**Background**

Dentists give local anaesthetic from single-use glass cartridges through screw-on, double-ended needles. They need a reusable hand syringe that holds cartridge and needle, lets them draw back to check for blood, and then injects. It is used all day and sterilised between patients. The maker is a turning shop for small metal instruments and will sell 8,000 a year.

**Goals**

- Take 1.8 ml cartridges up to 9.0 mm across and 61 to 65 mm long, usually 63. Their bore is 6.9 mm, and the rubber stopper lies 1 mm inside the rear rim.
- Empty the usual cartridge.
- Draw the stopper back on demand without moving the glass. Friction and suction come to about 4 N.
- Show blood in the glass. The dentist can turn the view toward himself, and it stays there.
- Load without tools, with no more than 20 N of effort.
- Open by hand for cleaning.

**Constraints**

- Needle hubs have a 7/32-40 internal thread; needles are 0.3 to 0.5 mm thick.
- One hand pushes and pulls without changing grip. Allow for a gloved thumb 25 mm across and 20 mm of support for a finger on each side.
- At the start of an injection the thumb is at most 75 mm behind the fingers. Overall width is at most 72 mm.
- Mass is at most 100 g.
- Thumb force reaches 50 N either way. Nothing may yield at 1.5 times that.
- Everything bears steam at 136 °C and dry heat at 180 °C.
- This is a mid-priced professional instrument: cost matters, but it must last for years.
- The volume pays for one dedicated hard tool at most. Assembly is by hand at a bench.

## Design

### What the cartridge and the hand ask for

A 6.9 mm bore has an area of 37.4 mm², so 1.8 ml needs 1,800 / 37.4 = 48 mm of stroke. That leaves 27 mm of the 75 mm reach for everything between thumb and fingers when the plunger is home. Cartridge length varies by 4 mm, yet the glass must stay put while the stopper is pulled with 4 N. The strength case is 75 N, pushed or pulled.

### Loading from the side

A breech at the rear would need the whole rod out of the way for every cartridge, and its joint would be worked at each patient while carrying the thrust. I open the barrel's side instead. The opening is 67.5 mm long and its lips stand 0.8 mm past the axis. In a 9.3 mm chamber that leaves 9.16 mm between them, enough for 9.0 mm glass. At 1.2 mm past the axis the glass would no longer pass.

A 30 x 7.5 mm window opposite lets a fingertip push the cartridge out. The two strips beside it total about 17 mm², so 75 N gives 4.5 MPa directly and about 14 MPa with the bending from their offset. Thrust is no problem. Twist is, because the barrel is an open channel.

### Holding glass of any length

A fixed chamber long enough for 65 mm would leave a 61 mm cartridge 4 mm loose, and a pull on the stopper would move the glass. So the rod's front guide is a sliding bearing, pushed against the glass by a spring.

At rest the bearing stops on a step in the barrel, 59.8 mm from the nose cone. Drawn back 10 mm it meets the cap, leaving 67.3 mm to the front of the opening. Between the opening's rounded corners, about 65.4 mm of that passes the full 9.0 mm glass. A 90° dish, 9.4 mm at its mouth, picks up a glass rim lying on the chamber wall and centres it. The 140° nose cone centres the other end.

The spring has 0.75 mm wire, 7.7 mm outside, with 8 active coils. Its rate is Gd⁴/8D³n = 70,000 x 0.316 / (8 x 336 x 8) = 1.03 N/mm. From 27 mm free it is fitted at 19.8 mm, which gives 7.4 N. A 63 mm cartridge moves the bearing back about 2.5 mm and is held with 10 N. At the rear stop the force is 17.2 x 1.03 = 18 N. The spring is then 9.8 mm long, against 7.5 mm solid with closed ends. Wire of 0.8 mm, 26 mm free, would hold the cartridge with 12 N but take 22 N to draw back, 2 N more than loading may.

### Catching the stopper

A screw point would hold rubber well but needs turning in and out for every cartridge. A barbed harpoon goes in with one push. Its 1.0 mm stem carries a 1.5 mm barb, and two ground facets make the point a lancet. The 6.2 mm collar behind it enters the 6.9 mm glass and pushes the stopper.

The same collar is wider than the 5.5 mm bore of the bearing, so a pull on the plunger also draws the bearing back for loading. Collar and spear are 6.7 mm long and disappear into a 7.6 mm recess, clear of the incoming cartridge. A flat ledge round the recess strips the used stopper off.

### Hub, finger bar and a view that turns

One body turned from 18 mm bar would lose 1 - (12.5/18)² = 52% of its metal along the barrel. I make three pieces instead: barrel, spool and cap, with the spool as the hub. The threads are M12 x 0.5 and M10 x 0.5. The root of a standard M12 x 1.75 is at 9.85 mm and would break into the barrel's 10 mm counterbore.

Fixed wings would fix the view, so the finger bar turns on the cap's 11.8 mm journal. A 1 mm silicone O-ring, squeezed to 0.8 mm, holds it where it is set. Under finger load the bar can move only 0.15 mm before it lands on a metal step, so the rubber is not crushed.

The bar is 2 mm thick and spans 64 mm. Its weakest section is across the 12 mm hole: 37.5 N x (26.25 - 7.5) mm / 4 mm³ = 176 MPa at the 75 N case. Half-hard brass yields at roughly 300 MPa.

### Thumb ring and rod

A plain thumb pad cannot pull, so the plunger ends in a ring of 27.7 mm bore. Pulled with 75 N, its 6.5 x 1.4 mm section, with rounded edges, sees 0.318 x 75 x 14.55 / 2.01 = 173 MPa. Brazing anneals the ring. Annealed brass would yield; 304 stainless, at about 205 MPa, does not.

The 5.42 mm rod has 0.08 mm of play in its guides and turns freely, so the ring follows the thumb. The stroke ends when the ring's socket meets the cap.

### Metals and processes for 8,000 a year

- **Barrel, spool, cap and guide bearing** are turned from C360 brass. Stainless would need no plating, but the barrel's bore is 8.9 diameters deep and both its openings are milled; brass cuts much faster. Threads need 1 mm reliefs before their shoulders, and the loading opening needs 3 mm corners for the cutter. The bearing is nickel-plated and the others are chromed.
- **The finger bar** is C260 strip from a progressive die, the one hard tool. It needs a single thickness and a bend that starts clear of the hole.
- **The rod** is 303 stainless, ground centreless. That asks for one diameter throughout, so the collar belongs to the harpoon.
- **The harpoon** is 420 stainless, threaded before hardening and ground after.
- **The ring** is parted from 304 tube and silver-brazed to a turned 303 socket, then both are chromed.
- **The spring** is coiled over-long from hard-drawn stainless wire, then pre-set by pressing it solid. The O-ring is bought.

### Order of assembly

1. Braze ring and socket, then plate them.
2. Put the O-ring and finger bar on the cap. Screw on the spool with thread lock, driving the cap by a slot reached through the spool.
3. Lock the harpoon into the rod. Slide bearing and spring on from the rear.
4. Pass the rod through spool and cap and screw on the thumb grip by hand.
5. Screw on the barrel by hand, which preloads the spring.

### Check against the brief

- **Cartridge size:** met, 9.0 mm across and 61 to 65 mm long. Anything shorter than 61 mm is not reliably clamped.
- **Emptying:** met for 63 mm, with about 49 mm of stroke against 48. A 61 mm cartridge with the same fill would keep a few hundredths of a millilitre.
- **Drawing back:** the hold is met, about 8 N on the shortest cartridge against 4 N. A stopper that sticks harder than the spring takes the glass with it. Whether the barb keeps its hold in the rubber at 4 N is to be tested. In a full cartridge the stopper can move only about 1.4 mm before it meets the ledge; that is 0.05 ml. Whether this shows blood clearly is to be tested.
- **View:** met through the loading opening, which reaches to 2.5 mm from the nose cone. The window ends 24.5 mm short of it and shows only the middle of the glass. That the view stays put isn't shown: the O-ring's grip is to be tested, new and after repeated sterilising.
- **Loading effort:** not shown. The spring alone takes 18 N of the 20; its drawing needs a force limit that leaves room for friction, and the push that seats the harpoon must be measured. The lighter wire's price is a hold of 10 N on the usual cartridge, where the heavier wire would give 12, so a stiff stopper takes the glass with it sooner.
- **Loading without tools:** met. Stripping the old stopper is to be tested, as the ledge overlaps a 6.9 mm stopper by only 0.25 mm all round.
- **Cleaning:** met for the barrel, which unscrews by hand. The thumb grip is meant to as well, but there is only the smooth rod to hold against it. Its 0.5 N m needs 0.5 / 0.0027 = 185 N of friction there, more than a wet or gloved hand can be counted on to give. The rod must get a better hold, or the joint a lower torque. No tool may be used on the barrel. It is estimated to take a set near 1 N m, which is to be tested.
- **Needle:** met, with a 7/32-40 nipple and a 1.2 mm passage for 0.5 mm needles.
- **Grip:** met for room, with a 27.7 mm ring for a 25 mm thumb and 23 mm of bar beside the spool on each side, against 20. In a pull the fingers can push forward only on the spool's front band, 1.3 mm proud of its waist. Whether a hard pull works without changing grip is to be tested.
- **Reach and width:** met, about 70 mm of the 75 to the bar's tips with the longest cartridge, and 64 mm wide against 72.
- **Mass:** met, 83 g against 100.
- **Strength:** met by calculation for the thumb's force; the finger bar (176 of 300 MPa) and thumb ring (173 of 205) are then the highest stressed after the spring. Drawn back, the spring's wire sees about 780 MPa in shear, so it is pre-set; whether it keeps its force is to be tested.
- **Sterilising:** metals and silicone are suitable. The thread lock must be a grade for 180 °C and is to be tested.
- **Life:** not shown. The spring's fatigue, between 7 and 18 N at each loading, must be worked out, and the wear of harpoon, guides and plating tested.
- **Tooling:** met, one die.
- **Cost:** not costed; pieces, plating and die must be priced before release. A worn harpoon is replaced together with its rod, which adds to the cost of upkeep and belongs in that sum.

design.py (build123d, millimetres) builds the pieces and their assembly, and ends with product, the parts list, where each made piece names the folder of its shop programs. Its other words: bodies: what moves as one, the first standing still; joins: how the copies of a body hold; joints: a tree, each at 0 in the pose drawn; holds_by: the pair that keeps a setting, or hand, or load; stops: copies that meet at the end of a range; followers: pushed along until they touch; springs: their two ends; order: each copy with the way it comes from, and how far; show: about six seconds of the product at work; stands: false if it is held, hung or bolted down; yearly: how many are made in a year; spec: the ratings, loads, sizes and flows of such a product; tolerances: datums, sizes and fits that matter, by piece.

FILE: design.py
"""Dental cartridge syringe: side-loading, with a harpoon for aspirating. Round pieces lie about their z axis, +z toward the needle."""
from math import radians, sin, sqrt, tan

from build123d import *


EDGE = 0.3  # break on edges
DRILL_POINT = 140
PITCH = 0.5  # of all threads inside the syringe
RELIEF_L = 1  # neck between a thread and its shoulder

# Barrel; its chamber takes a 1.8 ml cartridge to ISO 11499, 9 across at most and 61 to 65 long
CARTRIDGE_L, STOPPER_DEPTH = 63, 1  # the usual cartridge, and how deep its stopper lies
BARREL_D, BARREL_L, NOSE_R = 12.5, 85, 2.2
CHAMBER_D, CHAMBER_L = 9.3, 82.5  # the cone at its end centres the cartridge's cap
STOP_D, LEAD_IN = 10, 0.2  # counterbore in which the bearing slides, up to its step
BARREL_THREAD_D, BARREL_STEP_L = 12, 9.7  # M12 x 0.5
PILOT_D, PILOT_L = 11.2, 2.2  # clears the spool's unfinished threads; the thread's relief has the same diameter
NIPPLE_D, NIPPLE_PITCH, NIPPLE_L = 25.4 * 7 / 32, 25.4 / 40, 4.8  # 7/32-40, the inch thread of dental needle hubs
NIPPLE_CHAMFER = 0.7
NIPPLE_NECK_D = 4.7
PASSAGE_D, FUNNEL_D = 1.2, 2.4  # for the needle's rear point
WINDOW_W, WINDOW_L, WINDOW_Z = 7.5, 30, 43
BEVEL_ANGLE, BEVEL_FOOT = 120, 4.9  # bevel round the window; its foot is measured from the axis
OPENING_FROM, OPENING_TO, OPENING_LIP, OPENING_R = 12.5, 80, 0.8, 3  # loading opening; its lips stand just past the axis

# Spool
SPOOL_D, SPOOL_L, WAIST_D, BAND_L, BLEND_R, SPOOL_NOSE_R = 18, 16.5, 15.4, 2.6, 3, 1
FLOOR_Z = 6  # the barrel seats here
MOUTH_D, MOUTH_L = 12.7, 2.2  # takes in the barrel's step and relief
TAP_LEAD, TAP_ROOM = 1.3, 0.8  # a tap goes this far past the screw's tip, and the hole this far past the tap

# Finger bar, of half-hard strip: a hub and two round pads on slim necks, swept toward the needle
BAR_T, BAR_SPAN, PAD_D, NECK_R = 2, 64, 11.5, 19
BAR_HOLE = 12
BEND_X, BEND_R, BEND_ANGLE = 15, 25, 25

# Cap, and the O-ring that keeps the finger bar where it is turned
CAP_T = 1.8
ORING_D, ORING_CORD, ORING_GAP = 15, 1, 0.8
STEP_L = 0.65  # centres the O-ring, and stops the bar before it is crushed
JOURNAL_D = BAR_HOLE - 0.2
SHOULDER_Z = CAP_T + ORING_GAP + BAR_T
CAP_THREAD_D, CAP_NECK_D = 10, 9.2  # M10 x 0.5
CAP_THREAD_L = FLOOR_Z + 0.2  # its end stops the bearing clear of the spool's thread
CAP_L = SHOULDER_Z + CAP_THREAD_L
POCKET_D, POCKET_Z = 8, 3.4  # holds the spring
SLOT_W, SLOT_DEPTH = 2, 1.5  # for a driver, which reaches it through the spool

# Guide bearing and spring
GUIDE_D = 5.5  # reamed in cap and bearing; the rod's play comes off the rod
BEARING_D, BEARING_L, BEARING_TRAVEL = STOP_D - 0.1, 12.5, 10
RECESS_D, RECESS_L = 6.4, 7.6  # shelters collar and harpoon
LEDGE_D = 8.2  # flat round the recess, which strips the stopper off the harpoon
DISH_D, DISH_ANGLE = CHAMBER_D + 0.1, 90  # picks the cartridge's glass rim up from the chamber's wall and centres it
SPRING_SEAT_L = 2.4  # the spring's pocket in the bearing
SPRING_D, SPRING_WIRE, SPRING_COILS, SPRING_FREE = 7.7, 0.75, 8, 27  # 10 N on the cartridge, 18 N drawn back
SPRING_FITTED = CAP_L - POCKET_Z + BEARING_TRAVEL + SPRING_SEAT_L

# Rod and harpoon
ROD_D, ROD_L, ROD_CHAMFER = GUIDE_D - 0.08, 79, 0.2
STUD_D, STUD_L, STUD_NECK_D = 4, 5, 3.2  # M4 x 0.5, into the socket
SHANK_D, SHANK_L, SHANK_NECK_D = 3, 5, 2.2  # M3, into the rod
COLLAR_D, COLLAR_L, COLLAR_CHAMFER, COLLAR_LEAD = 6.2, 1.5, 0.15, 0.4  # the lead finds the cartridge's bore of 6.9
STEM_R, BARB_R = 0.3, 0.1  # blends at the spear's root and under its barb
SPEAR_L, STEM_D, STEM_L, BARB_D, POINT_D, POINT_L = 5.2, 1, 2.2, 1.5, 0.7, 0.6
FACET_ANGLE = 13  # two ground facets make the spear a lancet

# Thumb ring and its socket
RING_D, RING_BORE, RING_W, RING_EDGE_R = 30.5, 27.7, 6.5, 0.5
SEAT_DEPTH = 0.35  # flat under the socket
SOCKET_D, SOCKET_L = 6.5, 8
RING_HOLE, SPIGOT_D, SPIGOT_L = 3.5, 3.4, 1  # lap for the silver braze

# Places along the syringe, from the cap's rear face
STANDS_OUT, RING_TURN, BAR_TURN = 19.5, -24, -11
BARREL_Y = SHOULDER_Z + FLOOR_Z
BEARING_Y = CAP_L + BEARING_TRAVEL
STOP_L = BEARING_Y + BEARING_L - BARREL_Y
COLLAR_Y = ROD_L - STANDS_OUT
RING_Y = -STANDS_OUT - SOCKET_L - RING_D / 2 + SEAT_DEPTH
DRAW_BACK = COLLAR_Y - (CAP_L + BEARING_L - RECESS_L)
ENGAGED = BARREL_Y + CHAMBER_L - CARTRIDGE_L + STOPPER_DEPTH - COLLAR_Y - COLLAR_L  # the collar meets the stopper
AXIS_Z = (BAR_SPAN - PAD_D) / 2 * sin(radians(-BAR_TURN)) + PAD_D / 2


def cone(d, angle=DRILL_POINT):
    """Height of a cone of this diameter and included angle."""
    return d / 2 / tan(radians(angle / 2))


def half(*corners):
    """Half section of a round piece, from corners (diameter, z)."""
    return Polygon(*[(d / 2, z) for d, z in corners], align=None)


def rims(piece, *circles):
    """The round edges of a piece that lie at (diameter, z)."""
    rounds = piece.edges().filter_by(GeomType.CIRCLE)
    return [e for e in rounds for d, z in circles if abs(2 * e.radius - d) + abs(e.arc_center.Z - z) < 1e-4]


def tapped(d, screw_l, mouth):
    """Corners of a blind tapped hole that runs down from z = mouth."""
    thread = mouth - screw_l - TAP_LEAD
    hole = thread - TAP_ROOM
    return (d, mouth), (d, thread), (d - PITCH, thread), (d - PITCH, hole), (0, hole - cone(d - PITCH))


def stud(d, length, neck_d):
    """Corners of a threaded stud that hangs from z = 0, with its chamfer and neck."""
    return (0, -length), (neck_d, -length), (d, (d - neck_d) / 2 - length), (d, -RELIEF_L), (neck_d, -RELIEF_L), (neck_d, 0)


def make_barrel():
    relief, neck, tip = BARREL_STEP_L - RELIEF_L, BARREL_L + RELIEF_L, BARREL_L + NIPPLE_L
    with BuildPart() as barrel:
        with BuildSketch(Plane.XZ):
            half((STOP_D, 0), (PILOT_D, 0), (PILOT_D, PILOT_L), (BARREL_THREAD_D, PILOT_L + (BARREL_THREAD_D - PILOT_D) / 2),
                 (BARREL_THREAD_D, relief), (PILOT_D, relief), (PILOT_D, BARREL_STEP_L), (BARREL_D, BARREL_STEP_L), (BARREL_D, BARREL_L),
                 (NIPPLE_NECK_D, BARREL_L), (NIPPLE_NECK_D, neck), (NIPPLE_D, neck), (NIPPLE_D, tip),
                 (PASSAGE_D, tip), (PASSAGE_D, CHAMBER_L + cone(CHAMBER_D - PASSAGE_D)), (CHAMBER_D, CHAMBER_L), (CHAMBER_D, STOP_L), (STOP_D, STOP_L))
        revolve(axis=Axis.Z)
        fillet(rims(barrel, (BARREL_D, BARREL_L)), NOSE_R)
        chamfer(rims(barrel, (STOP_D, 0)), LEAD_IN)
        chamfer(rims(barrel, (NIPPLE_D, tip)), NIPPLE_CHAMFER)
        chamfer(rims(barrel, (PASSAGE_D, tip)), (FUNNEL_D - PASSAGE_D) / 2)
        # Window and its bevel
        with BuildSketch(Plane.XZ.offset(BEVEL_FOOT)) as window, Locations((0, WINDOW_Z)):
            SlotOverall(WINDOW_L, WINDOW_W, rotation=90)
        extrude(amount=-BEVEL_FOOT, mode=Mode.SUBTRACT)
        extrude(window.sketch, BARREL_D / 2 - BEVEL_FOOT + EDGE, taper=-BEVEL_ANGLE / 2, mode=Mode.SUBTRACT)
        # Loading opening, opposite the window
        with BuildSketch(Plane.YZ), Locations((OPENING_LIP, OPENING_FROM)):
            RectangleRounded(BARREL_D, OPENING_TO - OPENING_FROM, OPENING_R, align=Align.MIN)
        extrude(amount=BARREL_D, both=True, mode=Mode.SUBTRACT)
    return barrel.part


def make_spool():
    core, mouth, thread_end = BARREL_THREAD_D - PITCH, SPOOL_L - MOUTH_L, FLOOR_Z + TAP_ROOM
    with BuildPart() as spool:
        with BuildSketch(Plane.XZ):
            half((CAP_THREAD_D, 0), (SPOOL_D, 0), (SPOOL_D, SPOOL_L), (MOUTH_D, SPOOL_L), (MOUTH_D, mouth), (BARREL_THREAD_D, mouth),
                 (BARREL_THREAD_D, thread_end), (core, thread_end), (core, FLOOR_Z), (CAP_THREAD_D, FLOOR_Z))
            with BuildLine():
                waist = ThreePointArc((SPOOL_D / 2, BAND_L), (WAIST_D / 2, SPOOL_L / 2), (SPOOL_D / 2, SPOOL_L - BAND_L))
                Line(waist @ 0, waist @ 1)
            make_face(mode=Mode.SUBTRACT)
        revolve(axis=Axis.Z)
        fillet(rims(spool, (SPOOL_D, BAND_L), (SPOOL_D, SPOOL_L - BAND_L)), BLEND_R)
        fillet(rims(spool, (SPOOL_D, SPOOL_L)), SPOOL_NOSE_R)
        chamfer(rims(spool, (SPOOL_D, 0)), EDGE)
    return spool.part


def make_cap():
    neck = SHOULDER_Z + RELIEF_L
    with BuildPart() as cap:
        with BuildSketch(Plane.XZ):
            half((GUIDE_D, 0), (SPOOL_D, 0), (SPOOL_D, CAP_T), (ORING_D, CAP_T), (ORING_D, CAP_T + STEP_L), (JOURNAL_D, CAP_T + STEP_L),
                 (JOURNAL_D, SHOULDER_Z), (CAP_NECK_D, SHOULDER_Z), (CAP_NECK_D, neck), (CAP_THREAD_D, neck), (CAP_THREAD_D, CAP_L),
                 (POCKET_D, CAP_L), (POCKET_D, POCKET_Z), (GUIDE_D, POCKET_Z))
        revolve(axis=Axis.Z)
        chamfer(rims(cap, (CAP_THREAD_D, CAP_L)), (CAP_THREAD_D - CAP_NECK_D) / 2)
        chamfer(rims(cap, (GUIDE_D, 0), (SPOOL_D, 0)), EDGE)
        with BuildSketch(Plane.XY.offset(CAP_L)):
            Rectangle(JOURNAL_D, SLOT_W)
        extrude(amount=-SLOT_DEPTH, mode=Mode.SUBTRACT)
    return cap.part


def bar_plan():
    """The finger bar seen along the syringe: each neck is an arc that touches hub and pad."""
    hub_r, pad_r = SPOOL_D / 2, PAD_D / 2
    pad = Vector(BAR_SPAN / 2 - pad_r, 0)
    x = (pad.X**2 + (NECK_R + hub_r) ** 2 - (NECK_R + pad_r) ** 2) / (2 * pad.X)
    neck = Vector(x, sqrt((NECK_R + hub_r) ** 2 - x**2))
    with BuildSketch() as plan:
        with BuildLine():
            hub = RadiusArc((0, hub_r), neck.normalized() * hub_r, hub_r)
            hollow = RadiusArc(hub @ 1, pad + (neck - pad).normalized() * pad_r, -NECK_R)
            RadiusArc(hollow @ 1, (BAR_SPAN / 2, 0), pad_r)
            mirror(about=Plane.XZ)
            mirror(about=Plane.YZ)
        make_face()
    return plan.sketch


def make_finger_bar():
    corner = BEND_X + (BEND_R + BAR_T) * tan(radians(BEND_ANGLE / 2))
    rise = (BAR_SPAN - corner) * tan(radians(BEND_ANGLE))
    with BuildLine(Plane.XZ.offset(SPOOL_D)) as back:
        FilletPolyline((-BAR_SPAN, rise), (-corner, 0), (corner, 0), (BAR_SPAN, rise), radius=BEND_R + BAR_T)
    outline = extrude(bar_plan(), BAR_SPAN, both=True)
    faces = [(Face.extrude(e, (0, 2 * SPOOL_D, 0)) & outline).face() for e in back.edges()]
    with BuildPart() as bar:
        for face in faces:
            thicken(face, BAR_T, normal_override=(0, 0, 1))
        # Both edges of the cut rim are rounded by tumbling and polishing
        rim = [f for f in bar.faces() if abs(f.normal_at().Z) < 0.6]
        fillet([e for f in rim for e in f.edges() if sum(e in g.edges() for g in rim) == 1], EDGE)
        Hole(BAR_HOLE / 2)
    return bar.part


def make_guide_bearing():
    floor, ledge = BEARING_L - RECESS_L, BEARING_L - cone(DISH_D - LEDGE_D, DISH_ANGLE)
    with BuildPart() as bearing:
        with BuildSketch(Plane.XZ):
            half((POCKET_D, 0), (BEARING_D, 0), (BEARING_D, BEARING_L), (DISH_D, BEARING_L),
                 (LEDGE_D, ledge), (RECESS_D, ledge), (RECESS_D, floor), (GUIDE_D, floor), (GUIDE_D, SPRING_SEAT_L), (POCKET_D, SPRING_SEAT_L))
        revolve(axis=Axis.Z)
        chamfer(rims(bearing, (BEARING_D, 0)), EDGE)
    return bearing.part


def make_spring():
    with BuildPart() as spring:
        with BuildSketch():
            Circle(SPRING_D / 2)
            Circle(SPRING_D / 2 - SPRING_WIRE, mode=Mode.SUBTRACT)
        extrude(amount=SPRING_FITTED)
    return spring.part


def make_rod():
    with BuildPart() as rod:
        with BuildSketch(Plane.XZ):
            half(*stud(STUD_D, STUD_L, STUD_NECK_D), (ROD_D, 0), (ROD_D, ROD_L), *tapped(SHANK_D, SHANK_L, ROD_L))
        revolve(axis=Axis.Z)
        chamfer(rims(rod, (ROD_D, 0), (ROD_D, ROD_L)), ROD_CHAMFER)
    return rod.part


def make_harpoon():
    barb, tip = COLLAR_L + STEM_L, COLLAR_L + SPEAR_L
    with BuildPart() as harpoon:
        with BuildSketch(Plane.XZ):
            half(*stud(SHANK_D, SHANK_L, SHANK_NECK_D), (COLLAR_D, 0), (COLLAR_D, COLLAR_L),
                 (STEM_D, COLLAR_L), (STEM_D, barb), (BARB_D, barb), (POINT_D, tip - POINT_L), (0, tip))
        revolve(axis=Axis.Z)
        chamfer(rims(harpoon, (COLLAR_D, 0)), COLLAR_CHAMFER)
        chamfer(rims(harpoon, (COLLAR_D, COLLAR_L)), COLLAR_LEAD)
        fillet(rims(harpoon, (STEM_D, COLLAR_L)), STEM_R)
        fillet(rims(harpoon, (STEM_D, barb)), BARB_R)
        with BuildSketch(Plane.YZ):
            for side in 1, -1:
                facet = side * SPEAR_L * tan(radians(FACET_ANGLE))
                Polygon(*[(0, tip), (facet, COLLAR_L), (facet, tip)][::side], align=None)
        extrude(amount=BARB_D, both=True, mode=Mode.SUBTRACT)
    return harpoon.part


def make_ring_socket():
    end = -SOCKET_L - SPIGOT_L
    with BuildPart() as socket:
        with BuildSketch(Plane.XZ):
            half((0, end), (SPIGOT_D, end), (SPIGOT_D, -SOCKET_L), (SOCKET_D, -SOCKET_L), (SOCKET_D, 0), *tapped(STUD_D, STUD_L, 0))
        revolve(axis=Axis.Z)
    return socket.part


def make_thumb_ring():
    seat = Plane.ZX.offset(RING_D / 2 - SEAT_DEPTH)
    with BuildPart() as ring:
        with BuildSketch(Plane.XZ), Locations(((RING_D + RING_BORE) / 4, 0)):
            RectangleRounded((RING_D - RING_BORE) / 2, RING_W, RING_EDGE_R)
        revolve(axis=Axis.Z)
        split(bisect_by=seat, keep=Keep.BOTTOM)
        with Locations(seat):
            Hole(RING_HOLE / 2, RING_D / 4)
    return ring.part


def make_friction_ring():
    with BuildPart() as ring:
        Torus((ORING_D + ORING_CORD) / 2, ORING_CORD / 2)
    return ring.part


def on_axis(y):
    return [0, y, AXIS_Z]


def at(y, turn=0):
    return Location(on_axis(y), (-90, 0, turn))


if __name__ == "__main__":
    assembly = Compound(children=[
        at(BARREL_Y) * make_barrel(),  # Barrel-1
        at(SHOULDER_Z) * make_spool(),  # Spool-1
        at(0) * make_cap(),  # Cap-1
        at(CAP_T + ORING_GAP / 2) * make_friction_ring(),  # Friction ring-1
        at(CAP_T + ORING_GAP, BAR_TURN) * make_finger_bar(),  # Finger bar-1
        at(POCKET_Z) * make_spring(),  # Spring-1
        at(BEARING_Y) * make_guide_bearing(),  # Guide bearing-1
        at(-STANDS_OUT) * make_rod(),  # Rod-1
        at(COLLAR_Y, RING_TURN) * make_harpoon(),  # Harpoon-1
        at(-STANDS_OUT) * make_ring_socket(),  # Ring socket-1
        Location(on_axis(RING_Y), (0, RING_TURN, 0)) * make_thumb_ring(),  # Thumb ring-1
    ])


def thread(male, d, z0, z1, pitch=PITCH):
    return {"male": male, "d": d, "pitch": pitch, "from": [0, 0, z0], "to": [0, 0, z1]}


FRONT, REAR = [0, 1, 0], [0, -1, 0]
THUMB_LOAD, ASPIRATION = 50, 3

product = {
    "name": "Dental cartridge syringe",
    "yearly": 8000,
    "pieces": {
        "Barrel": {"folder": "barrel", "material": "brass C360", "finish": "satin chrome",
                   "threads": [thread(True, BARREL_THREAD_D, PILOT_L, BARREL_STEP_L - RELIEF_L),
                               thread(True, NIPPLE_D, BARREL_L + RELIEF_L, BARREL_L + NIPPLE_L, NIPPLE_PITCH)]},
        "Spool": {"folder": "spool", "material": "brass C360", "finish": "chrome",
                  "threads": [thread(False, CAP_THREAD_D, 0, FLOOR_Z), thread(False, BARREL_THREAD_D, FLOOR_Z + TAP_ROOM, SPOOL_L - MOUTH_L)]},
        "Cap": {"folder": "cap", "material": "brass C360", "finish": "chrome", "threads": [thread(True, CAP_THREAD_D, SHOULDER_Z + RELIEF_L, CAP_L)]},
        "Friction ring": {"bought": f"ORING {ORING_D}x{ORING_CORD}", "material": "silicone", "finish": "black rubber"},  # bears steam and dry heat; it seals nothing
        "Finger bar": {"folder": "finger_bar", "material": "brass C260", "finish": "chrome"},
        "Spring": {"folder": "spring", "material": "stainless steel 304", "finish": "stainless steel"},
        "Guide bearing": {"folder": "guide_bearing", "material": "brass C360", "finish": "nickel"},
        "Rod": {"folder": "rod", "material": "stainless steel 303", "finish": "stainless steel",
                "threads": [thread(True, STUD_D, -STUD_L, -RELIEF_L), thread(False, SHANK_D, ROD_L - SHANK_L - TAP_LEAD, ROD_L)]},
        "Harpoon": {"folder": "harpoon", "material": "stainless steel 420", "finish": "stainless steel", "threads": [thread(True, SHANK_D, -SHANK_L, -RELIEF_L)]},
        "Ring socket": {"folder": "ring_socket", "material": "stainless steel 303", "finish": "chrome", "threads": [thread(False, STUD_D, -STUD_L - TAP_LEAD, 0)]},
        "Thumb ring": {"folder": "thumb_ring", "material": "stainless steel 304", "finish": "chrome"},  # brass would come out of the braze too soft
    },
    "bodies": {
        "frame": ["Barrel-1", "Spool-1", "Cap-1", "Friction ring-1"],
        "plunger": ["Rod-1", "Harpoon-1", "Ring socket-1", "Thumb ring-1"],
        "bearing": ["Guide bearing-1"],
        "wings": ["Finger bar-1"],
    },
    "joins": [["Thumb ring-1", "Ring socket-1", "solder"]],  # nickel-bearing silver braze, by torch, before plating
    "joints": [
        {"name": "plunger", "type": "turn-slide", "on": "frame", "moves": "plunger", "at": on_axis(0), "axis": FRONT,
         "range": [-DRAW_BACK, STANDS_OUT], "holds_by": "hand"},
        # The bearing is round and may also turn, to no effect
        {"name": "clamp", "type": "slide", "on": "frame", "moves": "bearing", "at": on_axis(BEARING_Y), "axis": FRONT, "range": [-BEARING_TRAVEL, 0]},
        {"name": "swivel", "type": "hinge", "on": "frame", "moves": "wings", "at": on_axis(SHOULDER_Z), "axis": FRONT,
         "holds_by": ["Friction ring-1", "Finger bar-1"]},
    ],
    "followers": [{"joint": "clamp", "between": ["Guide bearing-1", "Harpoon-1"], "toward": 1}],
    "springs": [{"copy": "Spring-1", "from": ["frame", on_axis(POCKET_Z)], "to": ["bearing", on_axis(BEARING_Y + SPRING_SEAT_L)]}],
    "stops": [
        {"joint": "plunger.slide", "at": STANDS_OUT, "between": ["Ring socket-1", "Cap-1"]},
        {"joint": "plunger.slide", "at": -DRAW_BACK, "between": ["Harpoon-1", "Guide bearing-1"]},
        {"joint": "clamp", "at": 0, "between": ["Guide bearing-1", "Barrel-1"]},
        {"joint": "clamp", "at": -BEARING_TRAVEL, "between": ["Guide bearing-1", "Cap-1"]},
    ],
    # Threads are run up to their shoulders; spool, rod and collar are held in lined collets. The cap (1 N m, by its slot) and the harpoon (0.3) take
    # a thread lock that bears sterilising. Ring (0.5) and barrel (0.6) go on by hand, and come off for cleaning. All are given as straight moves
    "order": [
        {"group": "thumb grip", "steps": [{"put": ["Thumb ring-1"]}, {"put": ["Ring socket-1"], "from": FRONT, "travel": 10}]},
        {"put": ["Cap-1"]},
        {"put": ["Friction ring-1"], "from": FRONT, "travel": 20},
        {"put": ["Finger bar-1"], "from": FRONT, "travel": 20},
        {"put": ["Spool-1"], "from": FRONT, "travel": 20},
        {"group": "plunger rod", "steps": [
            {"put": ["Rod-1"]},
            {"put": ["Harpoon-1"], "from": FRONT, "travel": 15},
            {"put": ["Guide bearing-1"], "from": REAR, "travel": 65},
            {"put": ["Spring-1"], "from": REAR, "travel": 55}]},
        {"put": ["@plunger rod"], "from": FRONT, "travel": 55},
        {"put": ["@thumb grip"], "from": REAR, "travel": 15},
        {"put": ["Barrel-1"], "from": FRONT, "travel": 60},
    ],
    "show": [
        {"move": {"plunger.slide": -DRAW_BACK}, "seconds": 1.4},
        {"move": {"plunger.slide": ENGAGED}, "seconds": 0.7},
        {"move": {"plunger.slide": ENGAGED - ASPIRATION}, "seconds": 0.6},
        {"move": {"plunger.slide": STANDS_OUT}, "seconds": 2.6, "steady": True},
        {"move": {"plunger.slide": 0}, "seconds": 0.7},
    ],
    "stands": False,

    "spec": {
        "size": [BAR_SPAN, 158, None],
        "grams": 83,
        "celsius": [0, 180],
        # The drug wets only cartridge and needle; this is the way of the thickest needle, from the cartridge's seat to the nipple's funnel
        "flows": [{"of": "anaesthetic, in its needle", "in": on_axis(BARREL_Y + CHAMBER_L + cone(CHAMBER_D)),
                   "out": on_axis(BARREL_Y + BARREL_L + NIPPLE_L - cone(FUNNEL_D - PASSAGE_D, 90)), "bore": 0.65}],
        "mates": [["Barrel-1", "7/32-40"]],
        "loads": [{"joint": "plunger.slide", "newtons": THUMB_LOAD},
                  {"joint": "swivel", "newton_metres": 0.3},  # the O-ring slips at about this torque
                  {"on": "Barrel-1", "newtons": THUMB_LOAD, "way": FRONT, "at": on_axis(BARREL_Y + CHAMBER_L)},
                  {"on": "Finger bar-1", "newtons": THUMB_LOAD, "way": REAR},
                  {"on": "Thumb ring-1", "newtons": THUMB_LOAD, "way": REAR, "at": on_axis(RING_Y - RING_BORE / 2)}],
    },
    # The cap's rim and step set the O-ring's squeeze and the bar's end play
    "tolerances": {"Cap": {"general": "ISO 2768-fH", "datums": [[(JOURNAL_D + CAP_THREAD_D) / 4, 0, SHOULDER_Z], [0, 0, CAP_T]],
                           "features": [{"at": [(SPOOL_D + ORING_D) / 4, 0, CAP_T], "place": 0.03},
                                        {"at": [(ORING_D + JOURNAL_D) / 4, 0, CAP_T + STEP_L], "place": 0.03}]}},
}
